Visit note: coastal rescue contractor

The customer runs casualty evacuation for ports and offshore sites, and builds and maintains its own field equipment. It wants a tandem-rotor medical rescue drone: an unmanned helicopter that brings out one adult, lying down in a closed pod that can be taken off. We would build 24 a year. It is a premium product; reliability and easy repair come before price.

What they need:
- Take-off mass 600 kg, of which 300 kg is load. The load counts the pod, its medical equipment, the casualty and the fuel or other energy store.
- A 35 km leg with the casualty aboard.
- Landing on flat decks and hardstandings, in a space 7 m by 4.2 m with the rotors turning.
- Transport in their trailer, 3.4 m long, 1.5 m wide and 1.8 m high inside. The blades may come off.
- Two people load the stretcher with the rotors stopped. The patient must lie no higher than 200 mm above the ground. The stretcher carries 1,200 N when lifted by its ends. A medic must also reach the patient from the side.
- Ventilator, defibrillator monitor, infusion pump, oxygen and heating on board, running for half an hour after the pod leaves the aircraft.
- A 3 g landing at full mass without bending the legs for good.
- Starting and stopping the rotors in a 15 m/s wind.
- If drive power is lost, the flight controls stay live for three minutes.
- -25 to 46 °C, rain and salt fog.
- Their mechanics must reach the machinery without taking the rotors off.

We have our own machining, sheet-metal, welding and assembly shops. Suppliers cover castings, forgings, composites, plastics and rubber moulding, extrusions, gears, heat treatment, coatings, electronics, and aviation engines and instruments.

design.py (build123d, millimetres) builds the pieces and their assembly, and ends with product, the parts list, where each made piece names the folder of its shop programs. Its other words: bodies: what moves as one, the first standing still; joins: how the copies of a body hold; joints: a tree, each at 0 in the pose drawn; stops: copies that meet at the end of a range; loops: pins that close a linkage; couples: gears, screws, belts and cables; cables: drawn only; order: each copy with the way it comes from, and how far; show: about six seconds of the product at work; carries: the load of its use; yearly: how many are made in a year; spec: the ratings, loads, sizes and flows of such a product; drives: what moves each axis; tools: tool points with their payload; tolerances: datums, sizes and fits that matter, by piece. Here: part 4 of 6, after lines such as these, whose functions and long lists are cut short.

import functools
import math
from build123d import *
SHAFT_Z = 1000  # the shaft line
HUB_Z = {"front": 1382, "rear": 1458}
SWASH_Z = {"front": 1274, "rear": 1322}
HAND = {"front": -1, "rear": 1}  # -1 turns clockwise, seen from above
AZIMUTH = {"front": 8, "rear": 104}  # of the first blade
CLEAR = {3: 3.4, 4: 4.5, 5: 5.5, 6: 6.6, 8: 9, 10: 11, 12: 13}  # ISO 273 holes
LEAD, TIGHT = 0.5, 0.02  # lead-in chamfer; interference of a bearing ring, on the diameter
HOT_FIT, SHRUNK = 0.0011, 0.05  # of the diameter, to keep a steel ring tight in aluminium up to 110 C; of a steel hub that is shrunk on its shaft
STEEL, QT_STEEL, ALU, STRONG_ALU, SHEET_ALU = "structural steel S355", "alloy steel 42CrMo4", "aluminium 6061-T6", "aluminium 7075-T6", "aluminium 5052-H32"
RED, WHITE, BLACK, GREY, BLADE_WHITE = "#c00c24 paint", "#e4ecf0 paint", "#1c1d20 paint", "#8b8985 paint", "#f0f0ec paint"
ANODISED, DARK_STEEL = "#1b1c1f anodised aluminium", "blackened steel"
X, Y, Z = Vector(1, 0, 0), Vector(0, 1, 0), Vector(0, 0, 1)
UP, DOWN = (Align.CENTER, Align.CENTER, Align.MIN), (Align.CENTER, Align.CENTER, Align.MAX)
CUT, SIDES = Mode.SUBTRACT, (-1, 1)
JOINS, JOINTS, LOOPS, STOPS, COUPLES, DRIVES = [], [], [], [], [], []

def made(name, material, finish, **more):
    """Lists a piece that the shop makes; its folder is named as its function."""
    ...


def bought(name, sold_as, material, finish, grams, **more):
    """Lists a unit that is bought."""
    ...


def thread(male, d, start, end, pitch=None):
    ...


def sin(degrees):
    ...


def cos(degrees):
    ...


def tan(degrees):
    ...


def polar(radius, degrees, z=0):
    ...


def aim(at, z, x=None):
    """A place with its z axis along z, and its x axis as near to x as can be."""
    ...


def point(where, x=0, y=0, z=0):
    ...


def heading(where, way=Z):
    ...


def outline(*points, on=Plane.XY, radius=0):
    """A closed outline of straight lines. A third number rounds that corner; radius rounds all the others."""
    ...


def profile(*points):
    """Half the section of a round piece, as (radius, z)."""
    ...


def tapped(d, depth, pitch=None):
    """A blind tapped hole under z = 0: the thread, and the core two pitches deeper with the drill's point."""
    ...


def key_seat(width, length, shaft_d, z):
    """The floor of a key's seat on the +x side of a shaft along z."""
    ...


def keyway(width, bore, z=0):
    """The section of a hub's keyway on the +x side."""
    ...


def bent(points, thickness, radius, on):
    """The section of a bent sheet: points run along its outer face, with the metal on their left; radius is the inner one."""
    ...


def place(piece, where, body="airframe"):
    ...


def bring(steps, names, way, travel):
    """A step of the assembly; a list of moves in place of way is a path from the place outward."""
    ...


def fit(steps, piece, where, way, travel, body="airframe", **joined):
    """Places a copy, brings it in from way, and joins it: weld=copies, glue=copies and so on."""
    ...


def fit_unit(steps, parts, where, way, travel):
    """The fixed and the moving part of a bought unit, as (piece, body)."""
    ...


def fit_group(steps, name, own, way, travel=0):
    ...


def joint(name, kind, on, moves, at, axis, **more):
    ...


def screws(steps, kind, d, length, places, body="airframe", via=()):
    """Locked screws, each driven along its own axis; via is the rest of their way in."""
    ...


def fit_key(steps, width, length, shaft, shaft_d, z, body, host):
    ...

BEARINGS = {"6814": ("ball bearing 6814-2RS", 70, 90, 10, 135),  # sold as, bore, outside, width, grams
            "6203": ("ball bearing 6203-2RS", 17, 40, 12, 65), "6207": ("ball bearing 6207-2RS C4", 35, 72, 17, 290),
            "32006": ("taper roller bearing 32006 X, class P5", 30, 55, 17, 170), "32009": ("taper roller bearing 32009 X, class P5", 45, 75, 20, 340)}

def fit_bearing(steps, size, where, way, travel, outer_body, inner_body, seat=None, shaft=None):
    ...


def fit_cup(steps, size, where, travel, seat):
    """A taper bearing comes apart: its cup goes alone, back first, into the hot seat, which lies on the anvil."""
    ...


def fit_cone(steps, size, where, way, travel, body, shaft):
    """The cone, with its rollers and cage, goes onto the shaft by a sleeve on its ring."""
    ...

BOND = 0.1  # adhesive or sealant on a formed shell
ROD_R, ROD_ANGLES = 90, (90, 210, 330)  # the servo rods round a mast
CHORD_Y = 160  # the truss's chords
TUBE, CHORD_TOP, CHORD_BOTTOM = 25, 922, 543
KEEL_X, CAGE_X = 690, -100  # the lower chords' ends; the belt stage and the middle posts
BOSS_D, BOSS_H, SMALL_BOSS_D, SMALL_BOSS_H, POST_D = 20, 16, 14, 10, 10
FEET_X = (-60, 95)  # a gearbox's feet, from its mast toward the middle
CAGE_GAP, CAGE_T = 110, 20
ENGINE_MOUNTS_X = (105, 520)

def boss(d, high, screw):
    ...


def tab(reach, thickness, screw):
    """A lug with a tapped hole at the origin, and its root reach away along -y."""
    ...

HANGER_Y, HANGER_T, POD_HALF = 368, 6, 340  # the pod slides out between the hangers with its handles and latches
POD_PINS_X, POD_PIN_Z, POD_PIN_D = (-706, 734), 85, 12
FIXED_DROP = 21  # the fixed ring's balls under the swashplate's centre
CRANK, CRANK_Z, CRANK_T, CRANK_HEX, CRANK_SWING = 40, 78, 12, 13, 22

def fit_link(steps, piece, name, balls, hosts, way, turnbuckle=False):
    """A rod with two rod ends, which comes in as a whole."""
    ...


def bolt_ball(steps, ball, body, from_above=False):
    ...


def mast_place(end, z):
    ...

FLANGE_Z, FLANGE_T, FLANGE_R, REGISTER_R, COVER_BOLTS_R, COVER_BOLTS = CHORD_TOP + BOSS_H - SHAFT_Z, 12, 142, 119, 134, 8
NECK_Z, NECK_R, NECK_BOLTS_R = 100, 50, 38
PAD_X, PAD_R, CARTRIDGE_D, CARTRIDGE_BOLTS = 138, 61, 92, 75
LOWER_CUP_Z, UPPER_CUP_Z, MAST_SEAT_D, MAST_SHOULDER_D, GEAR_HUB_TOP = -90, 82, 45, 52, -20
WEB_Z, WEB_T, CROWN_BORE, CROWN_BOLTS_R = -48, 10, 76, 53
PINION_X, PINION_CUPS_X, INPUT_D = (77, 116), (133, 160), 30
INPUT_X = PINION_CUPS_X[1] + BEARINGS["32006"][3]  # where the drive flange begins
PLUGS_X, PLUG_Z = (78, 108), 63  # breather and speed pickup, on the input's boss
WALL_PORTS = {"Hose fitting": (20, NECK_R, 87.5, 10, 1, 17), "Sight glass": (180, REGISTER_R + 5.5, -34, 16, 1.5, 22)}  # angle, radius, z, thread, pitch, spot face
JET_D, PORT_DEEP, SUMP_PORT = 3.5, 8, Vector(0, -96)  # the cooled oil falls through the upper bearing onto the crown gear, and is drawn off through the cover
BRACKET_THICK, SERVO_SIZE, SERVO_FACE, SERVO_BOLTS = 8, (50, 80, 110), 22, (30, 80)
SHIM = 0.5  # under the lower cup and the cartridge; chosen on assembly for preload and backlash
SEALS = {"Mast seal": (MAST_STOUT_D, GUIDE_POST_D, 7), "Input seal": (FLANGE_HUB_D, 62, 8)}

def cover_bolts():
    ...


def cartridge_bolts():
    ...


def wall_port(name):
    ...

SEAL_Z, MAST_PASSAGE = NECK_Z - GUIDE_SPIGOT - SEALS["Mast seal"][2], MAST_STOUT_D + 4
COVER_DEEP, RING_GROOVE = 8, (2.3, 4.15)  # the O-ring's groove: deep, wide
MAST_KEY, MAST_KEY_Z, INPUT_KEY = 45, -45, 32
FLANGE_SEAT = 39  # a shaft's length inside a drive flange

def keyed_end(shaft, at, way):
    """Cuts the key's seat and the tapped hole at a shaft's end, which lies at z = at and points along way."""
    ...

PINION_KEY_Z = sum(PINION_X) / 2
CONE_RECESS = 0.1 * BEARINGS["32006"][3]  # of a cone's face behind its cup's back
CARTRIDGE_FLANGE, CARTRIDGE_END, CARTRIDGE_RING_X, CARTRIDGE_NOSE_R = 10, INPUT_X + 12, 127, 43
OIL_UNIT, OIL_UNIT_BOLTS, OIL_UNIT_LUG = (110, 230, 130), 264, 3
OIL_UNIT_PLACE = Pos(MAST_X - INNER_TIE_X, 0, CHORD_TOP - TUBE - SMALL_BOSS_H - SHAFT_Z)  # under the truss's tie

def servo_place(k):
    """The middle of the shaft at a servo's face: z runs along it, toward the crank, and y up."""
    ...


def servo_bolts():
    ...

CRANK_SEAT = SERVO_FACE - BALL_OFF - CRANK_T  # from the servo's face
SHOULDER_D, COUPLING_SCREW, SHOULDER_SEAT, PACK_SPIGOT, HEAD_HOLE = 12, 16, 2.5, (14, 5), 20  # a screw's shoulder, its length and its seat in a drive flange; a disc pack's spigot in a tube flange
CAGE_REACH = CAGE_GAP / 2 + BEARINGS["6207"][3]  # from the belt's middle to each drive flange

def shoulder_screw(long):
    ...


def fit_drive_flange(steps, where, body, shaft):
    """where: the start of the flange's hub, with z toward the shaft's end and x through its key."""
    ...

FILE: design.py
def fit_gearbox(steps, end):
    box, rotor, own = mast_place(end, SHAFT_Z) * Rot(0, 0, 180 * (end == "rear")), f"{end} rotor", []
    at, inward, turned = (lambda z: box * Pos(0, 0, z)), heading(box, X), mast_place(end, SHAFT_Z) * Rot(0, 0, AZIMUTH[end])
    housing = fit(own, "Gearbox housing", box, Z, 10)
    lower, upper = at(LOWER_CUP_Z), at(UPPER_CUP_Z) * Rot(180, 0, 0)
    inside, lid = [], []
    shaft = fit(inside, f"{end.title()} mast", turned, Z, 10, rotor)
    fit_key(inside, 14, MAST_KEY, turned, MAST_SEAT_D, MAST_KEY_Z, rotor, shaft)
    wheel = []
    fit(wheel, "Gear hub", turned, Z, 10, rotor, press=shaft)
    crown = fit(wheel, "Crown gear", turned * Rot(0, 0, 60 * (end == "rear")) * Rot(180, 0, 0), Z, 40, rotor)
    screws(wheel, "Cap", 8, 20, [turned * Pos(polar(CROWN_BOLTS_R, 60 * k, WEB_Z + WEB_T)) for k in range(6)], rotor)
    fit_group(inside, f"{end} crown gear", wheel, -Z, 90)
    fit_cone(inside, "32009", lower, -Z, 30, rotor, shaft)
    fit_cone(inside, "32009", upper, Z, 480, rotor, shaft)
    cover = fit(lid, "Gearbox cover", box, Z, 10)
    fit(lid, "Mast shim", at(LOWER_CUP_Z - SHIM), Z, 30)
    fit_cup(lid, "32009", lower, 40, cover)
    lid.append({"put": [place("Cover O-ring", at(FLANGE_Z + 2.5 + RING_GROOVE[1] / 2))], "in_place": "opened"})
    fit(lid, "Drain plug", at(LOWER_CUP_Z - 13) * Rot(180, 0, 0), -Z, 15)
    fit(lid, "Hose fitting", box * aim(SUMP_PORT + Z * (FLANGE_Z - COVER_DEEP), -Z), -Z, 15)
    fit_cup(own, "32009", upper, 150, housing)
    fit_group(own, f"{end} mast", inside, -Z, 620)
    fit_group(own, f"{end} gearbox cover", lid, -Z, 50)
    screws(own, "Cap", 6, 20, [box * aim(p + Z * (FLANGE_Z - COVER_DEEP), -Z) for p in cover_bolts()])
    fit(own, "Mast seal", at(SEAL_Z), Z, 460, press=housing)
    for piece in WALL_PORTS:
        fit(own, piece, box * wall_port(piece), heading(box * wall_port(piece)), 20)

    lying, unit, sleeve = box * aim((0, 0, 0), X, Z), [], []
    on = lambda x: lying * Pos(0, 0, x)
    inner, outer = on(PINION_CUPS_X[0]) * Rot(180, 0, 0), on(PINION_CUPS_X[1])
    spindle = fit(unit, "Pinion shaft", lying, inward, 10, "shaft line")
    fit_key(unit, 8, INPUT_KEY, lying, INPUT_D, PINION_KEY_Z, "shaft line", spindle)
    pinion = fit(unit, "Bevel pinion", lying, inward, 150, "shaft line", press=spindle)
    fit_cone(unit, "32006", inner, inward, 110, "shaft line", spindle)
    fit(unit, "Pinion spacer", on(PINION_CUPS_X[0] - CONE_RECESS), inward, 100, "shaft line")
    cartridge = fit(sleeve, "Input cartridge", lying, inward, 10)
    for where in (inner, outer):
        fit_cup(sleeve, "32006", where, 35, cartridge)
    fit_group(unit, f"{end} input cartridge", sleeve, inward, 110)
    fit_cone(unit, "32006", outer, inward, 65, "shaft line", spindle)
    fit(unit, "Input seal", on(CARTRIDGE_END - SEALS["Input seal"][2]), inward, 45, press=cartridge)
    fit(unit, "Cartridge shim", on(PAD_X), -inward, 80)
    unit.append({"put": [place("Cartridge O-ring", on(CARTRIDGE_RING_X + RING_GROOVE[1] / 2))], "in_place": "opened"})
    fit_group(own, f"{end} pinion", unit, inward, 90)
    screws(own, "Cap", 6, 20, [on(PAD_X + CARTRIDGE_FLANGE) * Pos(u, v) for u, v in cartridge_bolts()])
    fit_drive_flange(own, on(INPUT_X), "shaft line", spindle)
    for piece, x in zip(("Breather", "Speed pickup"), PLUGS_X):
        fit(own, piece, box * Pos(x, 0, PLUG_Z), Z, 22)

    bracket = []
    fit(bracket, "Servo bracket", at(NECK_Z), Z, 10)
    for k, angle in enumerate(ROD_ANGLES):
        servo, crank, name = box * servo_place(k), f"{end} crank {k + 1}", f"{end} servo {k + 1}"
        ahead, lever = heading(servo), heading(box, -polar(1, angle))
        parts = fit_unit(bracket, [("Servo", "airframe"), ("Servo output", crank)], servo, -Z, 20)
        screws(bracket, "Button", 5, 16, [servo * aim(Vector(p) + Y * BRACKET_THICK, Y) for p in servo_bolts()])
        fit(bracket, "Servo crank", aim(point(servo, 0, 0, CRANK_SEAT), ahead, lever), ahead, 15, crank)
        fit(bracket, "Crank washer", servo * Pos(0, 0, CRANK_SEAT + CRANK_T), ahead, 10, crank)
        screws(bracket, "Button", 6, 12, [servo * Pos(0, 0, CRANK_SEAT + CRANK_T + 1.6)], crank)
        balls = [aim(point(box, *polar(ROD_R, angle, CRANK_Z)), ahead), aim(point(box, *polar(ROD_R, angle, SWASH_Z[end] - FIXED_DROP - SHAFT_Z)), -lever)]
        joint(name, "hinge", "airframe", crank, servo.position, lever.cross(Z), range=[-CRANK_SWING, CRANK_SWING])
        DRIVES.append({"joint": name, "by": parts, "rated": 40, "peak": 70, "speed": 150})
        fit_link(bracket, f"{end.title()} servo rod", f"{end} servo rod {k + 1}", balls, [crank, f"{end} fixed ring"], ahead)
        bolt_ball(bracket, balls[0], crank)
    fit_group(steps, f"{end} gearbox", own, Z, 260)
    screws(steps, "Cap", 10, 25, [box * Pos(x, side * CHORD_Y, FLANGE_Z + FLANGE_T) for x in FEET_X for side in SIDES])
    fit_group(steps, f"{end} servos", bracket, Z, 520)
    fit(steps, f"{end.title()} swash guide", box, Z, 450)
    screws(steps, "Cap", 6, 25, [box * Pos(polar(NECK_BOLTS_R, 45 + 90 * k, NECK_Z + BRACKET_THICK + 7)) for k in range(4)])
    fit(steps, "Oil unit", box * OIL_UNIT_PLACE, -Z, 200)
    screws(steps, "Cap", 6, 12, [box * OIL_UNIT_PLACE * aim((0, side * OIL_UNIT_BOLTS / 2, -OIL_UNIT_LUG), -Z) for side in SIDES])
    joint(rotor, "hinge", "airframe", rotor, box.position, Z * HAND[end])
    return crown, pinion


# ---------------------------------------------------------------- belt stage and engine. In the belt's plane u runs along y and v up from the engine's axis
BELT_PITCH, BELT_TEETH, BELT_W, PULLEY_TEETH = 14, 80, 85, (28, 56)  # HTD 14M
BELT_LAND, BELT_BACK, BELT_TOOTH = 1.4, 2.6, [(1.7, 5.6), (3.2, 4.6), (4.2, 2.7), (5, 0)]
PITCH_RADII = [teeth * BELT_PITCH / (2 * math.pi) for teeth in PULLEY_TEETH]
BELT_SPARE = BELT_PITCH * (BELT_TEETH - sum(PULLEY_TEETH) / 2) / 4
BELT_CENTRES = round(BELT_SPARE + math.sqrt(BELT_SPARE ** 2 - (PITCH_RADII[1] - PITCH_RADII[0]) ** 2 / 2), 1)  # at which the belt is tight without an idler
ENGINE_X, ENGINE_Z = 75, SHAFT_Z - BELT_CENTRES
BRIDGE_V, BRIDGE_HALF, BRIDGE_EAR, BELT_SHIM = 46, 90, 24, 2  # the top of the bridges that carry the engine pulley; the shims over them set the belt's tension
BRIDGE_SCREW, BRIDGE_BOLTS_U, BRIDGE_SEAT, BRIDGE_THREAD, FORCING_U = 30, 62, 6, 23, 80  # the shoulders of its screws locate a bridge
CAGE_SHAFT_D, FREEWHEEL_D, PULLEY_KEY, STUB_KEY_Z = 45, 90, 80, CAGE_REACH + FLANGE_SEAT - INPUT_KEY / 2 - 3
CAGE_SEAT = (BEARINGS["6207"][2] - 0.05, BEARINGS["6207"][3])  # tight up to 83 C; the bearings have C4 play for it
CAGE_TIES, CAGE_TIE_D, WING = ((112, 75), (131, 152)), 18, 32
WING_V = CHORD_TOP + BOSS_H - ENGINE_Z
ENGINE_FOOT_Z, ENGINE_FOOT_T, MOUNT_H = CHORD_BOTTOM + TUBE + BOSS_H + 30, 10, 30
DOWNPIPE_AT, DOWNPIPE_D, DOWNPIPE_WALL, DOWNPIPE_Z = (573, 60), 42, 1.5, (565, 770)
TAILPIPE_D, TAILPIPE_AT, TAILPIPE_Y, LAGGING = 60, (377, 500), (85, 440), (6, 590, 740)  # it blows to the far side, clear of the pod; the downpipe's sleeve: thick, from, to
SILENCER_X, SILENCER_Z, SUMP_Z, SILENCER_BOLTS = (290, 597), 488, 590, [(x, y) for x in (320, 420) for y in (-126, 126)]


def belt_line():
    """The pitch line, anticlockwise from the small pulley: for each pulley its centre, its radius, the angle at which the belt comes, and its wrap."""
    wheels = [(Vector(0, 0), PITCH_RADII[0]), (Vector(0, BELT_CENTRES), PITCH_RADII[1])]
    normals = [math.atan2((b - a).Y, (b - a).X) - math.acos((ra - rb) / (b - a).length) for (a, ra), (b, rb) in zip(wheels, wheels[1:] + wheels[:1])]
    return [(at, r, normals[k - 1], (normals[k] - normals[k - 1]) % (2 * math.pi)) for k, (at, r) in enumerate(wheels)]


@functools.cache
def belt_runs():
    """Arcs and straights in turn, each as its length and a function of the share run, which gives the point and the outward normal."""
    line, runs = belt_line(), []
    normal = lambda a: Vector(math.cos(a), math.sin(a))
    for (at, r, start, wrap), (to, r2, _, _) in zip(line, line[1:] + line[:1]):
        n = normal(start + wrap)
        a, b = at + n * r, to + n * r2
        runs.append((r * wrap, lambda f, at=at, r=r, start=start, wrap=wrap: (at + normal(start + wrap * f) * r, normal(start + wrap * f))))
        runs.append(((b - a).length, lambda f, a=a, b=b, n=n: (a + (b - a) * f, n)))
    return runs


def on_belt(s, height=0):
    s %= BELT_PITCH * BELT_TEETH
    for length, at in belt_runs():
        if s <= length:
            break
        s -= length
    p, n = at(s / length)
    return p + n * height


def pulley_phase(k):
    """The angle of a groove of that pulley, in which a tooth of the belt lies."""
    start = sum(run[0] for run in belt_runs()[:2 * k])
    p = on_belt(BELT_PITCH * math.ceil(start / BELT_PITCH + 1)) - Vector(0, BELT_CENTRES * k)
    return math.degrees(math.atan2(p.Y, p.X))


@bought("Toothed belt", "carbon-cord timing belt 14M, 14 mm pitch, 85 wide, 1120 long, 80 teeth", "rubber", "black rubber", 800, flexible=True)
def make_toothed_belt():
    tooth = [(-u, deep) for u, deep in BELT_TOOTH[::-1]] + BELT_TOOTH
    with BuildPart() as belt:
        with BuildSketch():
            with BuildLine():
                for k, (_, at) in enumerate(belt_runs()):
                    back = [p + n * BELT_BACK for p, n in map(at, (0, 0.5, 1))]
                    Line(back[0], back[2]) if k % 2 else ThreePointArc(*back)
            make_face()
            add(outline(*[tuple(on_belt(k * BELT_PITCH + u, -BELT_LAND - deep))[:2] for k in range(BELT_TEETH) for u, deep in tooth]), mode=CUT)
        extrude(amount=BELT_W / 2, both=True)
    return belt.part


def pulley_rim(k):
    """The toothed rim of a pulley, with its first groove at the angle that the belt asks for."""
    r, teeth = PITCH_RADII[k] - BELT_LAND, PULLEY_TEETH[k]
    groove = [(-5.6, 0), (-4.6, 3), (-3.4, 5.2), (-1.8, 6.1), (1.8, 6.1), (3.4, 5.2), (4.6, 3), (5.6, 0)]
    return outline(*[tuple(polar(r - deep, pulley_phase(k) + 360 * n / teeth + math.degrees(u / PITCH_RADII[k])))[:2] for n in range(teeth) for u, deep in groove])


@bought("Engine pulley", "timing pulley 14M, 28 teeth, 85 belt, flanged, bore 45 with keyway, hard anodised", "aluminium", "grey anodised aluminium", 2400)
def make_engine_pulley():
    with BuildPart() as pulley:
        extrude(pulley_rim(0), BELT_W / 2 + 2, both=True)
        with Locations(*[(0, 0, side * (BELT_W / 2 + 3)) for side in SIDES]):
            Cylinder(PITCH_RADII[0] + 6, 2)
        Cylinder(32, CAGE_GAP - 4)
        Cylinder(25, CAGE_GAP - 0.4)
        Cylinder(CAGE_SHAFT_D / 2, CAGE_GAP, mode=CUT)
        extrude(keyway(14, CAGE_SHAFT_D), CAGE_GAP, both=True, mode=CUT)
    return pulley.part


@bought("Driven pulley", "timing pulley 14M, 56 teeth, 85 belt, webbed, shrink bore 90 with keyway, hard anodised", "aluminium", "grey anodised aluminium", 3900)
def make_driven_pulley():
    with BuildPart() as pulley:
        extrude(pulley_rim(1), BELT_W / 2 + 2, both=True)
        for side in SIDES:
            revolve(profile((54, side * 5), (112, side * 5), (112, side * 50), (54, side * 50)), Axis.Z, mode=CUT)
        with PolarLocations(83, 6):
            Cylinder(21, 20, mode=CUT)
        Cylinder(FREEWHEEL_D / 2 - 0.045, CAGE_GAP, mode=CUT)
        extrude(Rot(0, 0, 90) * keyway(14, FREEWHEEL_D), CAGE_GAP, both=True, mode=CUT)
    return pulley.part


@bought("Freewheel", "sprag freewheel with its own bearings 45 x 90 x 110, 900 N m, keyed inside and outside", "steel", "ground steel", 2600)
def make_freewheel():
    """Its two races are drawn as one, locked as under power"""
    with BuildPart() as clutch:
        Cylinder(FREEWHEEL_D / 2, BELT_W + 4)
        Cylinder(32, CAGE_GAP - 4)
        Cylinder(25, CAGE_GAP - 0.4)
        Cylinder(CAGE_SHAFT_D / 2, CAGE_GAP, mode=CUT)
        extrude(keyway(14, CAGE_SHAFT_D), CAGE_GAP, both=True, mode=CUT)
        extrude(offset(key_seat(14, PULLEY_KEY, FREEWHEEL_D, 0), -TIGHT / 2, mode=Mode.PRIVATE), 10, mode=CUT)
    return clutch.part


def cage_shaft(ways):
    """A shaft about the belt's middle, with a keyed end on each of the ways."""
    r, journal, seat, half = CAGE_SHAFT_D / 2 - 0.01, (BEARINGS["6207"][1] + TIGHT) / 2, (INPUT_D + TIGHT) / 2, CAGE_GAP / 2

    def end(way):
        tip = CAGE_REACH + FLANGE_SEAT * (way in ways)
        stub = [(seat, CAGE_REACH - 0.5), (seat, tip - 1), (seat - 1, tip)] if way in ways else []
        return [(radius, way * z) for radius, z in [(r - LEAD, half), (journal, half), (journal, CAGE_REACH - 1.5), (journal - 1, CAGE_REACH - 0.5), *stub, (0, tip if stub else CAGE_REACH - 0.5)]]
    with BuildPart() as shaft:
        revolve(profile(*end(-1)[::-1], (r, LEAD - half), (r, half - LEAD), *end(1)), Axis.Z)
        extrude(key_seat(14, PULLEY_KEY, CAGE_SHAFT_D, 0), 10, mode=CUT)
    return functools.reduce(lambda part, way: keyed_end(part, way * (CAGE_REACH + FLANGE_SEAT), way), ways, shaft.part)


@made("Engine pulley shaft", QT_STEEL, DARK_STEEL)
def make_engine_pulley_shaft():
    """The clutch slides onto it, and so it has two keys."""
    with BuildPart() as shaft:
        add(cage_shaft((1,)))
        extrude(Rot(0, 0, 180) * key_seat(8, INPUT_KEY, INPUT_D, STUB_KEY_Z), 10, mode=CUT)
    return shaft.part


@made("Driven pulley shaft", QT_STEEL, DARK_STEEL)
def make_driven_pulley_shaft():
    return cage_shaft(SIDES)


def cage_seat():
    """The room for a bearing of the belt stage."""
    with BuildPart() as seat:
        Cylinder(CAGE_SEAT[0] / 2, CAGE_SEAT[1], align=UP)
        Cylinder(32, CAGE_T, align=UP)
    return seat.part


def cage_edge(u, v):
    """Two places on an edge of a cage plate or a bridge, pointing down."""
    return [aim((side * u, v, CAGE_T / 2), -Y) for side in SIDES]


@made("Cage plate", ALU, "aluminium")
def make_cage_plate():
    """z = 0 faces the belt."""
    wide, low = CHORD_Y - TUBE / 2 - 2.5, BRIDGE_V + BELT_SHIM
    half = [(125, low, 14), (wide, 135, 30), (wide, WING_V, 2), (CHORD_Y + 18, WING_V), (CHORD_Y + 18, WING_V + WING, 3), (125, WING_V + WING, 10), (45, BELT_CENTRES + 52, 40)]
    with BuildPart() as plate:
        extrude(outline(*half, *[(-p[0], *p[1:]) for p in half[::-1]]), CAGE_T)
        extrude(outline((-70, low + 45), (70, low + 45), (105, 140), (105, 200), (-105, 200), (-105, 140), radius=12), CAGE_T, mode=CUT)
        with Locations(*[(side * u, v) for u, v in CAGE_TIES for side in SIDES]):
            Cylinder(CLEAR[8] / 2, CAGE_T, align=UP, mode=CUT)
        with Locations(*cage_edge(CHORD_Y, WING_V)):
            Cylinder(CLEAR[10] / 2, WING, align=DOWN, mode=CUT)
        with Locations(*cage_edge(BRIDGE_BOLTS_U, low)):
            add(tapped(10, BRIDGE_THREAD), mode=CUT)
            Cylinder(SHOULDER_D / 2, BRIDGE_SEAT, align=DOWN, mode=CUT)
        with Locations((0, BELT_CENTRES)):
            add(cage_seat(), mode=CUT)
    return plate.part


@made("Bearing bridge", ALU, "aluminium")
def make_bearing_bridge():
    """The belt draws it up against its shim. Forcing screws in its tapped holes tighten the belt while the shim is chosen."""
    half = [(BRIDGE_V, -BRIDGE_V, 40), (BRIDGE_V, BRIDGE_V - BRIDGE_EAR, 6), (BRIDGE_HALF, BRIDGE_V - BRIDGE_EAR, 2), (BRIDGE_HALF, BRIDGE_V)]
    with BuildPart() as bridge:
        extrude(outline(*half, *[(-p[0], *p[1:]) for p in half[::-1]]), CAGE_T)
        add(cage_seat(), mode=CUT)
        for u, d in ((BRIDGE_BOLTS_U, SHOULDER_D), (FORCING_U, 8)):
            with Locations(*cage_edge(u, BRIDGE_V)):
                Cylinder(d / 2, BRIDGE_EAR, align=UP, mode=CUT)
    return bridge.part


@bought("Bridge screw", "shoulder screw 12 x 30, M10, ISO 7379, 12.9, thread lock", "steel", DARK_STEEL, 50, threads=[thread(True, 10, (0, 0, -BRIDGE_SCREW), (0, 0, -BRIDGE_SCREW - 16))])
def make_bridge_screw():
    return shoulder_screw(BRIDGE_SCREW)


@made("Belt shim", "stainless steel 304", "stainless steel")
def make_belt_shim():
    """Slotted, so that it is changed with the bolts only slackened."""
    with BuildPart() as shim:
        with BuildSketch():
            Rectangle(2 * FORCING_U - 12, CAGE_T)
            with Locations((0, CAGE_T / 2)), GridLocations(2 * BRIDGE_BOLTS_U, 0, 2, 1):
                SlotCenterToCenter(CAGE_T, CLEAR[12], rotation=90, mode=CUT)
        extrude(amount=BELT_SHIM)
    return shim.part


@made("Cage tie", ALU, "aluminium")
def make_cage_tie():
    with BuildPart() as bar:
        Cylinder(CAGE_TIE_D / 2, CAGE_GAP)
        chamfer(bar.edges().filter_by(GeomType.CIRCLE), LEAD)
        with Locations(*[aim((0, 0, side * CAGE_GAP / 2), Z * side) for side in SIDES]):
            add(tapped(8, 18), mode=CUT)
    return bar.part


# A 600 kg hover takes about 105 kW, which is 186 N m at 5400 rpm.
ENGINE = "petrol aero motor, turbocharged liquid-cooled flat four, 1484 cc, 135 kW at 5800 rpm, 235 N m, with turbine blanket, starter, governor and 28 V 3.5 kW generator"
CYLINDERS = [(-1, 115), (-1, 255), (1, 165), (1, 305)]
ENGINE_FEET = [(x - ENGINE_X, side * CHORD_Y, ENGINE_FOOT_Z - ENGINE_Z) for x in ENGINE_MOUNTS_X for side in SIDES]

@bought("Engine", ENGINE, "aluminium", "cast aluminium", 83000,
        threads=[thread(False, 8, (x - ENGINE_X, y, SUMP_Z - ENGINE_Z), (x - ENGINE_X, y, SUMP_Z - ENGINE_Z + 20)) for x, y in SILENCER_BOLTS])
def make_engine():
    with BuildPart() as engine:
        extrude(outline((-105, -110, 30), (105, -110, 30), (105, 60, 40), (45, 88, 20), (-45, 88, 20), (-105, 60, 40), on=Plane.YZ), 430)  # crankcase
        extrude(outline((90, -140), (372, -140), (372, 140), (90, 140), radius=14, on=Plane.XY.offset(SUMP_Z - ENGINE_Z)), 55)  # sump
        for side, x in CYLINDERS:
            barrel = Plane((x, side * 95, 0), x_dir=X, z_dir=Y * side)
            with BuildSketch(barrel):
                Circle(52)
            extrude(amount=110)
            with BuildSketch(*[barrel.offset(high) for high in range(26, 100, 14)]):
                Circle(63)
            extrude(amount=4)
            with BuildSketch(barrel.offset(105)):
                RectangleRounded(128, 124, 18)
            extrude(amount=55)
            with BuildSketch(barrel.offset(160)):
                RectangleRounded(100, 84, 22)
            extrude(amount=20, taper=12)
            with BuildLine() as runner:
                FilletPolyline((x, side * 225, 55), (x, side * 225, 112), (x, side * 10, 112), radius=40)
            with BuildSketch(Plane.XY.offset(55)):
                with Locations((x, side * 225)):
                    Circle(19)
            sweep(path=runner.wire())
        with Locations(aim((70, 0, 106), X)):
            Cylinder(36, 390, align=UP)  # plenum
        with Locations(aim((425, -45, 0), X)):
            Cylinder(70, 80, align=UP)  # generator
        with Locations(aim((468, 60, 60), Y)):
            Cylinder(50, 45, align=UP)  # turbocharger
            Cylinder(24, 60, align=UP)
        with Locations((DOWNPIPE_AT[0] - ENGINE_X, DOWNPIPE_AT[1], DOWNPIPE_Z[1] - 25 - ENGINE_Z)):
            Cylinder(DOWNPIPE_D / 2 + 4, 55, align=UP)  # the turbine's outlet, a slip joint
            Cylinder(DOWNPIPE_D / 2 + 0.2, 28, align=UP, mode=CUT)
        with Locations(aim((468, 110, 60), Y)):
            Cylinder(46, 32, align=UP)  # compressor
        for x, y, z in ENGINE_FEET[1::2]:
            with BuildSketch(Plane.XY.offset(z)):
                with Locations((x, 0)):
                    SlotCenterToCenter(2 * y, 50, rotation=90)
            extrude(amount=ENGINE_FOOT_T)
            with Locations((x, 0, z)):
                Box(44, 2 * y - 60, 75, align=UP)
        with Locations(*ENGINE_FEET):
            Cylinder(CLEAR[10] / 2, ENGINE_FOOT_T, align=UP, mode=CUT)
        with Locations(*[(x - ENGINE_X, y, SUMP_Z - ENGINE_Z) for x, y in SILENCER_BOLTS]):
            Cylinder(4, 20, align=UP, mode=CUT)
        with Locations(aim((0, 0, 0), X)):
            Cylinder(25.04, 400, align=UP, mode=CUT)
    return engine.part


CLUTCH_X, CRANK_KEY_Z = CAGE_X + CAGE_REACH + 4 - ENGINE_X, -28  # from the engine's face


@bought("Crankshaft", ENGINE, "steel", "ground steel", 8000)
def make_crankshaft():
    with BuildPart() as shaft:
        revolve(profile((0, -50), ((INPUT_D + TIGHT) / 2, -50), ((INPUT_D + TIGHT) / 2, -4), (25, -4), (25, 400), (0, 400)), Axis.Z)
        extrude(key_seat(8, INPUT_KEY, INPUT_D, CRANK_KEY_Z), 10, mode=CUT)
    return shaft.part


@bought("Centrifugal clutch", "centrifugal clutch with rubber coupling hub, engages at 2200 rpm, 320 N m, both bores 30 with keyways", "steel", DARK_STEEL, 4600)
def make_centrifugal_clutch():
    """Hub and drum are drawn as one, engaged"""
    sliding, shrunk = INPUT_D / 2 + TIGHT, (INPUT_D + TIGHT - SHRUNK) / 2
    with BuildPart() as clutch:
        revolve(profile((sliding, CLUTCH_X), (30, CLUTCH_X), (30, CLUTCH_X + 22), (60, CLUTCH_X + 22), (85, CLUTCH_X + 45), (85, -8), (30, -8), (30, -4), (shrunk, -4), (shrunk, -51), (0, -51),
                        (0, CLUTCH_X + FLANGE_SEAT), (sliding, CLUTCH_X + FLANGE_SEAT)), Axis.Z)
        for turn in (0, 180):
            extrude(Rot(0, 0, turn) * keyway(8, INPUT_D, CLUTCH_X), FLANGE_SEAT, mode=CUT)
        extrude(keyway(8, INPUT_D, -51), 47, mode=CUT)
    return clutch.part


@bought("Engine mount", "rubber buffer mount 50 x 30 M10, chloroprene, stud 14 mm and tapped hole", "rubber CR", "black rubber", 150,
        threads=[thread(True, 10, (0, 0, 0), (0, 0, -14)), thread(False, 10, (0, 0, MOUNT_H), (0, 0, MOUNT_H - 11))])
def make_engine_mount():
    with BuildPart() as mount:
        revolve(profile((0, -14), (5, -14), (5, 0), (25, 0), (25, 3), (22, MOUNT_H / 2, 20), (25, MOUNT_H - 3), (25, MOUNT_H), (5, MOUNT_H), (5, MOUNT_H - 11), (0, MOUNT_H - 11)), Axis.Z)
    return mount.part


@bought("Silencer", "stainless exhaust silencer for 135 kW, double-walled and insulated, flange mounted", "stainless steel 304", "#23272a paint", 5000)
def make_silencer():
    fore, aft = SILENCER_X
    with BuildPart() as box:
        extrude(outline((fore, SUMP_Z - 5), (fore, SILENCER_Z, 52), (aft, SILENCER_Z, 40), (aft, SUMP_Z - 5), on=Plane.XZ), 112, both=True)
        fillet([e for e in box.edges() if abs(e.center().Y) > 111 and e.center().Z < SUMP_Z - 6], 25)
        extrude(outline((305, -140), (435, -140), (435, 140), (305, 140), radius=10, on=Plane.XY.offset(SUMP_Z - 5)), 5)
        with Locations(*[(x, y, SUMP_Z) for x, y in SILENCER_BOLTS]):
            Cylinder(CLEAR[8] / 2, 5, align=DOWN, mode=CUT)
        with Locations(aim((388, 0, SILENCER_Z - 2), Y)):
            Cylinder(17, 150)  # condensate trap
        with Locations(aim((TAILPIPE_AT[0], TAILPIPE_Y[0], TAILPIPE_AT[1]), Y)):
            Cylinder(TAILPIPE_D / 2 + 2, 54)  # outlet
            Cylinder(TAILPIPE_D / 2 + 0.05, 40, align=UP, mode=CUT)
            Cylinder(TAILPIPE_D / 2 - DOWNPIPE_WALL, 20, align=DOWN, mode=CUT)
        with Locations((*DOWNPIPE_AT, DOWNPIPE_Z[0])):
            Cylinder(DOWNPIPE_D / 2 + 0.05, 30, align=UP, mode=CUT)  # inlet
            Cylinder(DOWNPIPE_D / 2 - DOWNPIPE_WALL, 20, align=DOWN, mode=CUT)
    return box.part


@made("Downpipe", "stainless steel 304", "stainless steel")
def make_downpipe():
    return boss(DOWNPIPE_D, DOWNPIPE_Z[1] - DOWNPIPE_Z[0], DOWNPIPE_D - 2 * DOWNPIPE_WALL)


@made("Tailpipe", "stainless steel 304", "stainless steel")
def make_tailpipe():
    return boss(TAILPIPE_D, TAILPIPE_Y[1] - TAILPIPE_Y[0], TAILPIPE_D - 2 * DOWNPIPE_WALL)


@bought("Downpipe sleeve", "exhaust heat sleeve for 42 pipe, 6 thick, silica felt in stainless foil, 1000 C", "glass fibre", "stainless steel", 60)
def make_downpipe_sleeve():
    return boss(DOWNPIPE_D + 2 * LAGGING[0], LAGGING[2] - LAGGING[1], DOWNPIPE_D)


def fit_housed(steps, name, piece, where, seat, body, shaft):
    """A bearing is pressed into its housing on the bench, and the two go onto the shaft by a sleeve on the inner ring."""
    own, out = [], heading(where)
    fit_bearing(own, "6207", seat, -out, 20, "airframe", body, fit(own, piece, where, out, 10), shaft)
    fit_group(steps, name, own, out, 70)


def fit_belt_stage(steps):
    """The belt is hung over the driven pulley, the engine pulley is laid in its loop, and the bridges draw it tight."""
    plane, own, upper, lower = aim((CAGE_X, 0, ENGINE_Z), X, Y), [], [], []
    plates = [plane * Rot(0, 90 - 90 * way, 0) * Pos(0, 0, CAGE_GAP / 2) for way in SIDES]
    axis, line = plane * Pos(0, BELT_CENTRES) * Rot(0, 0, 90), "shaft line"
    fore = fit(own, "Cage plate", plates[0], X, 10)
    driven = fit(upper, "Driven pulley shaft", axis, X, 10, line)
    fit_key(upper, 14, PULLEY_KEY, axis, CAGE_SHAFT_D, 0, line, driven)
    hub = fit(upper, "Freewheel", axis, X, 170, line)
    fit_key(upper, 14, PULLEY_KEY, axis, FREEWHEEL_D, 0, line, hub)
    large = fit(upper, "Driven pulley", plane * Pos(0, BELT_CENTRES), X, 170, line, press=hub)
    fit_bearing(upper, "6207", axis * Pos(0, 0, -CAGE_REACH), -X, 65, "airframe", line, fore, driven)
    fit_group(own, "driven pulley", upper, X, 70)
    driver = fit(lower, "Engine pulley shaft", plane, X, 10, "engine")
    fit_key(lower, 14, PULLEY_KEY, plane, CAGE_SHAFT_D, 0, "engine", driver)
    small = fit(lower, "Engine pulley", plane, X, 170, "engine")
    fit_group(own, "engine pulley", lower, X, 150)
    belt = place("Toothed belt", plane)
    own.append({"put": [belt], "in_place": "wound"})  # slipped on from the open side, with the engine pulley still loose and raised
    ties = [(side * u, v) for u, v in CAGE_TIES for side in SIDES]
    for u, v in ties:
        fit(own, "Cage tie", plane * Pos(u, v), X, 20)
    fit_housed(own, "rear cage plate", "Cage plate", plates[1], axis * Pos(0, 0, CAGE_GAP / 2), line, driven)
    for way, plate, end in zip(SIDES, plates, HUB_Z):
        screws(own, "Cap", 8, 35, [plate * Pos(u, v, CAGE_T) for u, v in ties])
        fit_housed(own, f"{end} bearing bridge", "Bearing bridge", plate, plate, "engine", driver)
        fit(own, "Belt shim", plate * aim((0, BRIDGE_V, CAGE_T / 2), Y), X * way, 30)
        for where in cage_edge(BRIDGE_BOLTS_U, BRIDGE_V - BRIDGE_EAR):
            fit(own, "Bridge screw", plate * where, -Z, 50)
        fit_drive_flange(own, aim((CAGE_X + way * CAGE_REACH, 0, SHAFT_Z), X * way, Z), line, driven)
    for turn in (0, 180):
        fit_key(own, 8, INPUT_KEY, plane * Rot(0, 0, turn), INPUT_D, STUB_KEY_Z, "engine", driver)
    fit_group(steps, "belt stage", own, Z, 480)
    screws(steps, "Cap", 10, 45, [Pos(CAGE_X + way * (CAGE_GAP + CAGE_T) / 2, side * CHORD_Y, ENGINE_Z + WING_V + WING) for way in SIDES for side in SIDES])
    joint("shaft line", "hinge", "airframe", "shaft line", (CAGE_X, 0, SHAFT_Z), -X)
    joint("engine", "hinge", "airframe", "engine", plane.position, -X)
    return [small, large], belt


def fit_engine(steps):
    own, block, crank = [], Pos(ENGINE_X, 0, ENGINE_Z), aim((ENGINE_X, 0, ENGINE_Z), X, Y)
    for at in ENGINE_FEET:
        fit(steps, "Engine mount", block * Pos(at) * Pos(0, 0, -MOUNT_H), Z, 18)
    parts = [place("Engine", block), place("Crankshaft", crank, "engine")]
    bring(own, parts, Z, 10)
    fit_key(own, 8, INPUT_KEY, crank, INPUT_D, CRANK_KEY_Z, "engine", parts[1])
    fit(own, "Centrifugal clutch", crank, -X, 55, "engine", press=parts[1])
    fit_group(steps, "engine", own, [X * 40, Z * 11, -Y * 700])
    for side in SIDES:
        screws(steps, "Cap", 10, 20, [block * Pos(at) * Pos(0, 0, ENGINE_FOOT_T) for at in ENGINE_FEET if at[1] * side > 0], via=[Y * side * 250])
    exhaust = []
    silencer = fit(exhaust, "Silencer", Pos(), Z, 10)
    pipe = fit(exhaust, "Downpipe", Pos(*DOWNPIPE_AT, DOWNPIPE_Z[0]), Z, 30, weld=silencer)
    fit(exhaust, "Tailpipe", aim((TAILPIPE_AT[0], TAILPIPE_Y[0], TAILPIPE_AT[1]), Y), Y, 40, weld=silencer)
    fit(exhaust, "Downpipe sleeve", Pos(*DOWNPIPE_AT, LAGGING[1]), Z, 200, crimp=pipe)
    fit_group(steps, "exhaust", exhaust, -Z, 290)
    screws(steps, "Cap", 8, 20, [aim((x, y, SUMP_Z - 5), -Z) for x, y in SILENCER_BOLTS])
    return parts


# ---------------------------------------------------------------- casualty pod
POD_X = (-916, -716, 734, 941, 984)  # nose, the three joints, tail
POD_Z, POD_T, POD_CORNER, SILL_Z = (38, 419), 1.2, 22, 147
POD_MIDDLE, FRAME_T, FRAME_WIDE, FRAME_TOP = sum(POD_Z) / 2, 20, 25, 12  # a frame is slim overhead: 286 are clear above the mattress, and 298 between frames
FRAMES_X = (*POD_PINS_X, POD_X[3] - FRAME_T / 2)
FLOOR_Z = POD_Z[0] + POD_T + FRAME_WIDE
CAP_T, CAP_DRAFT, CAP_CORNERS = 3, 1.5, {"nose": (50, 30), "tail": (40, 30)}  # radii at the top and the bottom
DOORWAY, DOOR_STEP, DOOR_GAP, DOOR_OPEN = (-623, 606, 373), (-522, 194), 1, 100  # from, to, top; its front corner steps round the tie's anchor
DOOR_SEAL, DOOR_SEAL_GAP, JAMB_LAPS = 3, 2, (7, 12)  # foam strip, and the gap it is squeezed to; the jamb inside and outside the doorway
WINDOW, ROOF_WINDOW, PANE_T, PANE_LAP = (-610, -139, 214, 343), (-600, -310, -140, 140), 3, 5
SIDE_HINGE_X, TAIL_HINGE, KNUCKLE_R, LEAF_T, LEAF_W = (-300, 400), 300, 3, 1.5, 18
TAIL_HINGE_BOLTS, HINGE_BOLT_OFF = (-120, 0, 120), 12
HANDLES, HANDLE_BOLTS = {"nose": (-816, 317), "door": (11, 173), "tail": (862, 317)}, 90
LATCH_AT, LATCH_BOLTS, LATCH_REACH, KEEPER_T = (623, 168), [(u, v) for u in (-45, -15) for v in (-13, 13)], 35, 6
ANCHOR, ANCHOR_BOLTS, ANCHOR_EYE = (-577, -532, 80, 192), [(x, z) for x in (-568, -541) for z in (90, 123, 156)], (-546, 169)  # the plate to which a tie is hooked
BUTTON_AT, BUTTON_REACH, BUTTON_T = (-568, 185), 19, 3  # the small turn button on it, which holds the door's front corner
EYE_RING, EYE_OFF, HOOK_LENGTH = (7.5, 2.5), 12, 100  # radii of a ring and of its wire; the ring's centre from the plate
TIE_AT, TIE_WIDTHS, TIE_T = 385, (28, 14), 3  # down the front leg; at the leg and at the hook
NOSE_GAP, NOSE_LUG_T, NOSE_HOLE = 2, 8, 6  # the nose laps ten lugs; a foam seal and wide holes let it shrink in the cold
NOSE_LUGS = {"Nose lug": (-735, (110, 190, 270)), "Long nose lug": (-772, (-150, 150))}  # the screws' x; their z in each side, or their y in roof and floor
TAIL_LOCK, TAIL_LOCK_BOLTS = (70 - POD_HALF, 300), 36  # y, z
POD_FEET_X, POD_INLET = (-347, 5, 357), (250, -60)
RAIL, STRETCHER, STRETCHER_TUBES, POLE_HIGH, GLIDE, DECK_T, BUFFER = (25, 50, 3), (1850, 500), (25, 20, 2), 40, (20, 2), 1.5, 22
STRETCHER_X, STRETCHER_Y, STRETCHER_Z = POD_X[0] + CAP_T + BUFFER, -45, FLOOR_Z + RAIL[2] + GLIDE[1] + POLE_HIGH / 2  # beside the shelf, which leaves 540 for the shoulders
RUNG_Z, RAIL_PLAY = STRETCHER_Z - 6, 1
SHELF_X, SHELF_Z, SHELF_W, SHELF_T, SHELF_BOLTS = (-650, 590), 205, 112, 2, 80
SHELF_Y = POD_HALF - POD_T - SHELF_W / 2 - 2
SHELF_UNITS = {"Defibrillator monitor": -527, "Ventilator": -280, "Cabin heater": -75, "Pod battery": 65, "Infusion pump": 210, "Oxygen bottle": 430}
CAMERA_X = 620
VENT_AT, VENT_HOLE, VENT_PITCH, AIR_HOSE_D = (280, 335), 8, 11, 32  # y, z: air comes in at the nose, away from the exhaust, and leaves by the tail door
HEAT_MAT, DRIP_STRIP = (285, 590, -140, 310, 5), (60, 12)  # on the roof under the exhaust; over the side door: wide, overhang
STRETCHER_PIN = (880, 8, RAIL[1] + 3)  # x, diameter, lift
HANDLE_PLATE = (112, 56, 3)


def pod_side(x, z, side=-1):
    """A place on the pod's wall, pointing outward, with y up."""
    depth = max(POD_X[1] - NOSE_GAP - x, 0)
    lean = CAP_DRAFT * (depth > 0)
    return aim((x, side * (POD_HALF - depth * tan(lean)), z), (-sin(lean), side * cos(lean), 0), X * -side)


LATCH_PLACE, BUTTON_PLACE = pod_side(*LATCH_AT) * Rot(0, 0, 180), pod_side(*BUTTON_AT) * Rot(0, 0, 90)  # x points to the door


def nose_screws(lug):
    """Where they bear, pointing outward."""
    x, across = NOSE_LUGS[lug]
    if lug == "Nose lug":
        return [pod_side(x, z, side) for z in across for side in SIDES]
    high = (POD_Z[1] - POD_Z[0]) / 2 - (POD_X[1] - NOSE_GAP - x) * tan(CAP_DRAFT)
    return [aim((x, y, POD_MIDDLE + side * high), (-sin(CAP_DRAFT), 0, side * cos(CAP_DRAFT))) for y in across for side in SIDES]


def handle_bolts(name, side):
    return [pod_side(*HANDLES[name], side) * Pos(u * HANDLE_BOLTS / 2, 0) for u in SIDES]


def pod_holes():
    """The holes through the pod's walls, as (place, diameter)."""
    holes = [(where, CLEAR[5]) for name in HANDLES for side in SIDES for where in handle_bolts(name, side)]
    holes += [(LATCH_PLACE * Pos(at), CLEAR[4]) for at in LATCH_BOLTS] + [(pod_side(*at, side), CLEAR[4]) for at in ANCHOR_BOLTS for side in SIDES]
    holes += [(pod_side(x, POD_PIN_Z, side), POD_PIN_D + 1) for x in POD_PINS_X for side in SIDES]
    holes += [(where * Pos(0, 0, -LEAF_T), CLEAR[4]) for where in tail_hinge_bolts(-1)]
    return holes + [(Pos(*POD_INLET, POD_Z[1]), 20.2), *[(Pos(CAMERA_X + u * 20, 0, POD_Z[1]), CLEAR[4]) for u in SIDES]]


def window(size, grow=0):
    u0, u1, v0, v1 = size
    return outline((u0 - grow, v0 - grow), (u1 + grow, v0 - grow), (u1 + grow, v1 + grow), (u0 - grow, v1 + grow), radius=2 + grow)


def doorway(grow=0, radius=2):
    (fore, aft, top), (step_x, step_z) = DOORWAY, DOOR_STEP
    return outline((fore - grow, step_z - grow), (step_x - grow, step_z - grow), (step_x - grow, SILL_Z - grow), (aft + grow, SILL_Z - grow), (aft + grow, top + grow), (fore - grow, top + grow), radius=radius)


SKIN_SECTIONS = {  # the outer face, as (y, z), and the ends along x
    "Pod tray": ([(-POD_HALF, SILL_Z), (-POD_HALF, POD_Z[0]), (POD_HALF, POD_Z[0]), (POD_HALF, SILL_Z)], POD_X[1:3]),
    "Pod hood": ([(POD_HALF, SILL_Z), (POD_HALF, POD_Z[1]), (-POD_HALF, POD_Z[1]), (-POD_HALF, SILL_Z)], POD_X[1:3]),
    "Tail ring": ([(0.1, POD_Z[0]), (POD_HALF, POD_Z[0]), (POD_HALF, POD_Z[1]), (-POD_HALF, POD_Z[1]), (-POD_HALF, POD_Z[0]), (-0.1, POD_Z[0])], POD_X[2:4])}


def pod_skin(name):
    section, (start, stop) = SKIN_SECTIONS[name]
    with BuildPart() as skin:
        extrude(bent(section, POD_T, POD_CORNER - POD_T, Plane.YZ.offset(start)), stop - start)
        if name == "Pod hood":
            extrude(Plane.XZ * doorway(radius=0), POD_HALF + 1, mode=CUT)
            extrude(Plane.XZ * window(WINDOW), -POD_HALF - 1, mode=CUT)
            extrude(Pos(0, 0, POD_Z[1]) * window(ROOF_WINDOW), -5, mode=CUT)
        for where, d in pod_holes():
            with Locations(where):
                Cylinder(d / 2, 8, mode=CUT)
    return skin.part


@made("Pod tray", SHEET_ALU, WHITE)
def make_pod_tray():
    return pod_skin("Pod tray")


@made("Pod hood", SHEET_ALU, WHITE)
def make_pod_hood():
    return pod_skin("Pod hood")


@made("Tail ring", SHEET_ALU, WHITE)
def make_tail_ring():
    return pod_skin("Tail ring")


@made("Side door", SHEET_ALU, WHITE)
def make_side_door():
    """In the flat: x along the pod, y up."""
    with BuildPart() as door:
        extrude(doorway(-DOOR_GAP), POD_T)
        extrude(window(WINDOW), POD_T, mode=CUT)
        with Locations(HANDLES["door"]), GridLocations(HANDLE_BOLTS, 0, 2, 1):
            Cylinder(CLEAR[5] / 2, 8, mode=CUT)
    return door.part


@made("Pod frame", ALU, WHITE, threads=[thread(False, POD_PIN_D, *[(side * (POD_HALF - POD_T - deep), POD_PIN_Z - POD_MIDDLE, FRAME_T / 2) for deep in (0, FRAME_WIDE)]) for side in SIDES])
def make_pod_frame():
    wide, high = 2 * (POD_HALF - POD_T), POD_Z[1] - POD_Z[0] - 2 * POD_T
    with BuildPart() as frame:
        with BuildSketch():
            RectangleRounded(wide, high, POD_CORNER - POD_T)
            with Locations((0, (FRAME_WIDE - FRAME_TOP) / 2)):
                RectangleRounded(wide - 2 * FRAME_WIDE, high - FRAME_WIDE - FRAME_TOP, 10, mode=CUT)
        extrude(amount=FRAME_T)
        with Locations(aim((0, POD_PIN_Z - POD_MIDDLE, FRAME_T / 2), X)):
            Cylinder(POD_PIN_D / 2, wide, mode=CUT)
        with Locations(*[aim((wide / 2, z, FRAME_T - HINGE_BOLT_OFF), X) for z in TAIL_HINGE_BOLTS]):
            add(tapped(4, 11), mode=CUT)
    return frame.part


def cap_body(end, wall, skirt=0):
    """An end of the pod as a solid on z = 0, with x up; with a wall, the room inside it, which reaches skirt further down."""
    deep = (POD_X[1] - NOSE_GAP - POD_X[0] if end == "nose" else POD_X[4] - POD_X[3]) - wall
    high, half = [lambda z, size=size: size - wall - z * tan(CAP_DRAFT) for size in ((POD_Z[1] - POD_Z[0]) / 2, POD_HALF)]
    top, bottom = [r - wall for r in CAP_CORNERS[end]]
    with BuildPart() as body:
        extrude(outline((-high(-30), -30), (high(-30), -30), (high(deep), deep, top), (-high(deep), deep, bottom), on=Plane.XZ), POD_HALF + 5, both=True)
        extrude(outline((-half(-30), -30), (half(-30), -30), (half(deep + 1), deep + 1), (-half(deep + 1), deep + 1), on=Plane.YZ), POD_HALF, both=True, mode=Mode.INTERSECT)
        fillet([e for e in body.edges() if abs(e.center().Y) > 100 and e.center().Z > -29], POD_CORNER - wall)
        split(bisect_by=Plane.XY.offset(-skirt))
    return body.part


CAP_PLACES = {"nose": aim((POD_X[1] - NOSE_GAP, 0, POD_MIDDLE), -X, Z), "tail": aim((POD_X[3] + DOOR_SEAL_GAP, -BOND, POD_MIDDLE), X, Z)}
TAIL_HINGE_PLACE = aim((POD_X[3], POD_HALF + KNUCKLE_R, POD_MIDDLE), Z, -X) * Rot(180, 0, 0)


def tail_hinge_bolts(way=1):
    """In the door, or ahead of it in the last frame."""
    return [aim((POD_X[3] + way * HINGE_BOLT_OFF, POD_HALF + LEAF_T, POD_MIDDLE + z), Y) for z in TAIL_HINGE_BOLTS]


def vent_place(end):
    return aim((POD_X[0], *VENT_AT), -X) if end == "nose" else aim((POD_X[4] + DOOR_SEAL_GAP, 0, VENT_AT[1]), X)


def cap_holes(end):
    """As (place in the cap, diameter)."""
    lock = aim((POD_X[4] + DOOR_SEAL_GAP, *TAIL_LOCK), X, Z)
    holes = [(where, CLEAR[5]) for side in SIDES for where in handle_bolts("nose", side)] + [(where, NOSE_HOLE) for lug in NOSE_LUGS for where in nose_screws(lug)] if end == "nose" else [
        (lock, 20.5), *[(lock * Pos(u * TAIL_LOCK_BOLTS / 2, 0), CLEAR[4]) for u in SIDES], *[(where * Pos(0, 0, -2), CLEAR[4]) for where in tail_hinge_bolts()]]
    holes += [(vent_place(end) * Pos(at), VENT_HOLE) for at in [Vector(0, 0), *[polar(VENT_PITCH, 60 * k) for k in range(6)]]]
    return [(CAP_PLACES[end].inverse() * where, d) for where, d in holes]


def pod_cap(end):
    with BuildPart() as cap:
        add(cap_body(end, 0))
        add(cap_body(end, CAP_T, 1), mode=CUT)
        for where, d in cap_holes(end):
            with Locations(where):
                Cylinder(d / 2, 12, mode=CUT)
    return cap.part


@made("Pod nose", "ASA", WHITE)
def make_pod_nose():
    return pod_cap("nose")


def nose_lug(name):
    """Welded to the front frame, and leaning as the nose's wall does."""
    return tab((POD_X[1] - NOSE_LUGS[name][0] - (CAP_T + NOSE_LUG_T) * sin(CAP_DRAFT)) / cos(CAP_DRAFT), NOSE_LUG_T, 5)


@made("Nose lug", ALU, WHITE)
def make_nose_lug():
    return nose_lug("Nose lug")


@made("Long nose lug", ALU, WHITE)
def make_long_nose_lug():
    return nose_lug("Long nose lug")


@made("Tail door", "ASA", WHITE)
def make_tail_door():
    return pod_cap("tail")


@bought("Air intake", "hose flange 32 with insect screen", "ABS", "black plastic", 15)
def make_air_intake():
    r = AIR_HOSE_D / 2
    with BuildPart() as flange:
        revolve(profile((r, 0), (r + 10, 0), (r + 10, 2), (r + 2, 2), (r + 2, 30), (r, 30)), Axis.Z)
    return flange.part


@bought("Heat mat", "self-adhesive heat shield mat 5 thick, aluminium face on glass felt, 550 C", "glass fibre", "aluminium", 190)
def make_heat_mat():
    with BuildPart() as mat:
        extrude(window(HEAT_MAT[:4]), HEAT_MAT[4])
    return mat.part


@made("Drip strip", SHEET_ALU, WHITE)
def make_drip_strip():
    with BuildPart() as strip:
        extrude(window((*SIDE_HINGE_X, 0, DRIP_STRIP[0])), POD_T)
    return strip.part


@made("Side pane", "PC", "clear")
def make_side_pane():
    with BuildPart() as pane:
        extrude(window(WINDOW, PANE_LAP), PANE_T)
    return pane.part


@made("Roof pane", "PC", "clear")
def make_roof_pane():
    with BuildPart() as pane:
        extrude(window(ROOF_WINDOW, PANE_LAP), PANE_T)
    return pane.part


def door_ring(outside, inside, thickness):
    """A flat frame that reaches so far outside and inside the doorway's edge."""
    with BuildPart() as ring:
        extrude(doorway(outside), thickness)
        extrude(doorway(-inside), thickness, mode=CUT)
    return ring.part


@made("Jamb spacer", SHEET_ALU, WHITE)
def make_jamb_spacer():
    return door_ring(JAMB_LAPS[1], 0, DOOR_SEAL_GAP)


@made("Door jamb", SHEET_ALU, WHITE)
def make_door_jamb():
    return door_ring(JAMB_LAPS[1] - 3, JAMB_LAPS[0], 2)


FOAM_STRIP = "self-adhesive closed-cell EPDM foam seal strip 6 x 3, soft"


@bought("Side door seal", FOAM_STRIP + ", 2.9 m", "foam EPDM", "black rubber", 7)
def make_side_door_seal():
    return door_ring(6 - JAMB_LAPS[0], JAMB_LAPS[0], DOOR_SEAL)


def end_seal(wide, thick=DOOR_SEAL):
    with BuildPart() as seal:
        with BuildSketch():
            for inset, mode in ((0, Mode.ADD), (wide, CUT)):
                RectangleRounded(2 * (POD_HALF - inset), POD_Z[1] - POD_Z[0] - 2 * inset, POD_CORNER - inset, mode=mode)
        extrude(amount=thick)
    return seal.part


@bought("Tail door seal", FOAM_STRIP + ", 2 m", "foam EPDM", "black rubber", 5)
def make_tail_door_seal():
    return end_seal(6)


@bought("Nose seal", "self-adhesive closed-cell EPDM foam seal strip 3 x 3, soft, white, 2 m", "foam EPDM", "white rubber", 3)
def make_nose_seal():
    """Drawn as it sits, squeezed by a third."""
    return end_seal(CAP_T, NOSE_GAP)


@made("Handle plate", SHEET_ALU, WHITE)
def make_handle_plate():
    """Spreads a carrying handle's load over the thin wall."""
    with BuildPart() as plate:
        with BuildSketch():
            RectangleRounded(*HANDLE_PLATE[:2], 8)
            with GridLocations(HANDLE_BOLTS, 0, 2, 1):
                Circle(CLEAR[5] / 2, mode=CUT)
        extrude(amount=HANDLE_PLATE[2])
    return plate.part


@made("Latch keeper", SHEET_ALU, "#9a9ea2 paint")
def make_latch_keeper():
    with BuildPart() as keeper:
        with BuildSketch():
            RectangleRounded(16, 20, 3)
        extrude(amount=KEEPER_T)
    return keeper.part


def box_tube(side, length, high=None):
    wall, high = STRETCHER_TUBES[2], high or side
    with BuildPart() as tube:
        with BuildSketch(Plane.YZ):
            Rectangle(side, high)
            Rectangle(side - 2 * wall, high - 2 * wall, mode=CUT)
        extrude(amount=length)
    return tube.part


BOX_TUBES = {"Floor rib": (FRAME_WIDE, 2 * (POD_HALF - FRAME_WIDE)), "Door stiffener": (20, DOORWAY[1] - DOOR_STEP[0] - 30),
             "Stretcher pole": (STRETCHER_TUBES[0], STRETCHER[0], POLE_HIGH), "Stretcher rung": (STRETCHER_TUBES[1], STRETCHER[1] - 2 * STRETCHER_TUBES[0])}
RAIL_LENGTH = POD_X[3] - POD_X[1]
RAIL_HOLE = (STRETCHER_PIN[0] - POD_X[1] - RAIL_LENGTH / 2, 0, RAIL[2] + RAIL_PLAY + STRETCHER_TUBES[0] / 2)


@made("Floor rib", "aluminium 6063-T6", WHITE)
def make_floor_rib():
    return box_tube(*BOX_TUBES["Floor rib"])


@made("Stretcher pole", ALU, "anodised aluminium")
def make_stretcher_pole():
    with BuildPart() as pole:
        add(box_tube(*BOX_TUBES["Stretcher pole"]))
        with Locations((STRETCHER_PIN[0] - STRETCHER_X, 0)):
            Cylinder(STRETCHER_PIN[1] / 2 + 0.5, POLE_HIGH, mode=CUT)
    return pole.part


@made("Door stiffener", "aluminium 6063-T6", WHITE)
def make_door_stiffener():
    return box_tube(*BOX_TUBES["Door stiffener"])


@made("Stretcher rung", "aluminium 6063-T6", "anodised aluminium")
def make_stretcher_rung():
    return box_tube(*BOX_TUBES["Stretcher rung"])


@made("Stretcher rail", "aluminium 6063-T6", WHITE)
def make_stretcher_rail():
    """A channel along x with its back on z = 0."""
    deep, wide, wall = RAIL
    with BuildPart() as rail:
        Box(RAIL_LENGTH, wide, deep, align=UP)
        with Locations((0, 0, wall)):
            Box(RAIL_LENGTH, wide - 2 * wall, deep, align=UP, mode=CUT)
        with Locations(aim(RAIL_HOLE, Y)):
            Cylinder(STRETCHER_PIN[1] / 2 + 0.1, wide, mode=CUT)
    return rail.part


@bought("Glide strip", "adhesive-backed nylon wear strip 20 x 2", "PA6", "white plastic", 75)
def make_glide_strip():
    with BuildPart() as strip:
        Box(RAIL_LENGTH, *GLIDE, align=UP)
        with Locations((RAIL_HOLE[0], 0)):
            Cylinder(STRETCHER_PIN[1] / 2 + 1, 10, mode=CUT)
    return strip.part


@bought("Pole plug", "ribbed tube plug for 40 x 25 x 2 tube, with tapered nose", "TPE", "black plastic", 14)
def make_pole_plug():
    """Leads its pole into the rail."""
    wide, _, wall = STRETCHER_TUBES
    with BuildPart() as plug:
        Box(POLE_HIGH - 2 * wall + 0.6, wide - 2 * wall + 0.6, 14, align=DOWN)
        chamfer(plug.edges().group_by(Axis.Z)[0], 1.5)
        with BuildSketch():
            Rectangle(POLE_HIGH, wide)
        extrude(amount=15, taper=25)
    return plug.part


PLUNGER = f"weld-on index plunger, pin 8, stroke {STRETCHER_PIN[2]}, with spring and a detent that holds it out"


@bought("Plunger body", PLUNGER, "aluminium 6061-T6", "aluminium", 18)
def make_plunger_body():
    r, top = STRETCHER_PIN[1] / 2 + 0.04, STRETCHER_PIN[2] + 7
    with BuildPart() as body:
        revolve(profile((r, 0), (8, 0), (8, top + 4), (r, top + 4), (r, top), (r + 1.5, top), (r + 1.5, 3), (r, 3)), Axis.Z)
    return body.part


@bought("Plunger pin", PLUNGER, "stainless steel 303", "stainless steel", 45)
def make_plunger_pin():
    r, tip, knob = STRETCHER_PIN[1] / 2, -STRETCHER_PIN[2], STRETCHER_PIN[2] + 12
    with BuildPart() as pin:
        revolve(profile((0, tip), (r - 1.5, tip), (r, tip + 2), (r, 3), (r + 1.4, 3), (r + 1.4, 7), (r, 7), (r, knob), (6, knob), (6, knob + 8), (12, knob + 12), (12, knob + 18, 3), (0, knob + 18)), Axis.Z)
    return pin.part


BELT_SLOTS_X, STRAP = (450, 950, 1400), (40, 1.5)  # from the stretcher's foot; the webbing's width and thickness
DECK_W = BOX_TUBES["Stretcher rung"][1] - 2
MATTRESS = (STRETCHER[0] - 140, DECK_W - 30, 25)


@made("Stretcher deck", SHEET_ALU, "anodised aluminium")
def make_stretcher_deck():
    with BuildPart() as deck:
        with BuildSketch():
            Rectangle(STRETCHER[0], DECK_W, align=(Align.MIN, Align.CENTER))
            with Locations((STRETCHER[0] / 2, 0)), GridLocations(STRETCHER[0] - 2 * STRETCHER_TUBES[1] - 40, 290, 2, 2):
                RectangleRounded(40, 120, 12, mode=CUT)  # the bearers grip the end rungs through these
            with Locations(*[(x, side * (MATTRESS[1] / 2 + 1)) for x in BELT_SLOTS_X for side in SIDES]):
                SlotOverall(STRAP[0] + 8, 6, mode=CUT)
        extrude(amount=DECK_T)
    return deck.part


@bought("Mattress", "stretcher mattress 1710 x 418 x 25, foam in a wipe-clean cover", "foam", "#2b2f36 plastic", 950)
def make_mattress():
    with BuildPart() as pad:
        Box(*MATTRESS, align=UP)
        fillet(pad.edges().group_by(Axis.Z)[-1], 12)
    return pad.part


@bought("Patient strap", "patient restraint strap 40 wide with quick-release buckle", "fabric", "#d9541a plastic", 110, flexible=True)
def make_patient_strap():
    half, top, t = MATTRESS[1] / 2, MATTRESS[2], STRAP[1]
    loop = lambda grow: outline((-half - grow, -DECK_T - grow), (half + grow, -DECK_T - grow), (half + grow, top + grow, 12 + grow), (-half - grow, top + grow, 12 + grow), on=Plane.YZ)
    with BuildPart() as strap:
        extrude(loop(t), STRAP[0] / 2, both=True)
        extrude(loop(0), STRAP[0] / 2, both=True, mode=CUT)
    return strap.part


@bought("Stretcher buffer", "rubber buffer 16 x 22, self-adhesive", "rubber EPDM", "black rubber", 5)
def make_stretcher_buffer():
    with BuildPart() as buffer:
        Cone(8, 6, BUFFER, align=UP)
    return buffer.part


@bought("Pod foot", "rubber pad 40 x 30 x 6, self-adhesive", "rubber EPDM", "black rubber", 8)
def make_pod_foot():
    with BuildPart() as pad:
        with BuildSketch():
            RectangleRounded(40, 30, 6)
        extrude(amount=6, taper=20)
    return pad.part


@made("Pod shelf", SHEET_ALU, WHITE)
def make_pod_shelf():
    wall = POD_HALF - POD_T
    with BuildPart() as shelf:
        extrude(bent([(wall, SHELF_Z - 22), (wall, SHELF_Z), (wall - SHELF_W, SHELF_Z), (wall - SHELF_W, SHELF_Z - 16)], SHELF_T, 2, Plane.YZ.offset(SHELF_X[0])), SHELF_X[1] - SHELF_X[0])
        with Locations(*[(x, SHELF_Y, SHELF_Z) for x in SHELF_UNITS.values()]), GridLocations(SHELF_BOLTS, 0, 2, 1):
            Cylinder(CLEAR[5] / 2, 8, mode=CUT)
    return shelf.part


def hinge_leaf(length, moving, bolts=()):
    """A continuous hinge along z whose leaves lie on y = -KNUCKLE_R; the fixed one points to +x, and its knuckles carry the stop."""
    way, pitch, r = -1 if moving else 1, 50, KNUCKLE_R
    knuckles = [(0, 0, (k + 0.5) * pitch - length / 2) for k in range(int(moving), length // pitch, 2)]
    with BuildPart() as leaf:
        extrude(outline((way * (r + 0.3), -r), (way * LEAF_W, -r), (way * LEAF_W, LEAF_T - r), (way * (r + 0.3), LEAF_T - r)), length / 2, both=True)
        with Locations(*knuckles):
            Cylinder(r, pitch - 0.2)
            with Locations((way * r / 2 + way * 0.2, LEAF_T / 2 - r)):
                Box(r + 0.4, LEAF_T, pitch - 0.2)
            if not moving:
                with Locations(Rot(0, 0, 180 - DOOR_OPEN)):
                    Box(8, 2 * (r - LEAF_T), pitch - 0.2, align=(Align.MIN, Align.CENTER, Align.CENTER))
        Cylinder(1.53 if moving else 1.5, length - 0.2, mode=CUT if moving else Mode.ADD)
        for z in bolts:
            with Locations(aim((way * HINGE_BOLT_OFF, 0, z), Y)):
                Cylinder(CLEAR[4] / 2, 10, mode=CUT)
    return leaf.part


HINGE = "continuous hinge {} x 36 with a stop at 100 deg, aluminium"
SIDE_HINGE = SIDE_HINGE_X[1] - SIDE_HINGE_X[0]
TORQUE_HINGE = f"continuous torque hinge {SIDE_HINGE} x 36 with a friction brake of 7 N m and a stop at 100 deg, aluminium"  # the open door weighs on it with 2.2 N m


@bought("Side hinge leaf", TORQUE_HINGE, "aluminium 5052-H32", WHITE, 90)
def make_side_hinge_leaf():
    return hinge_leaf(SIDE_HINGE, False)
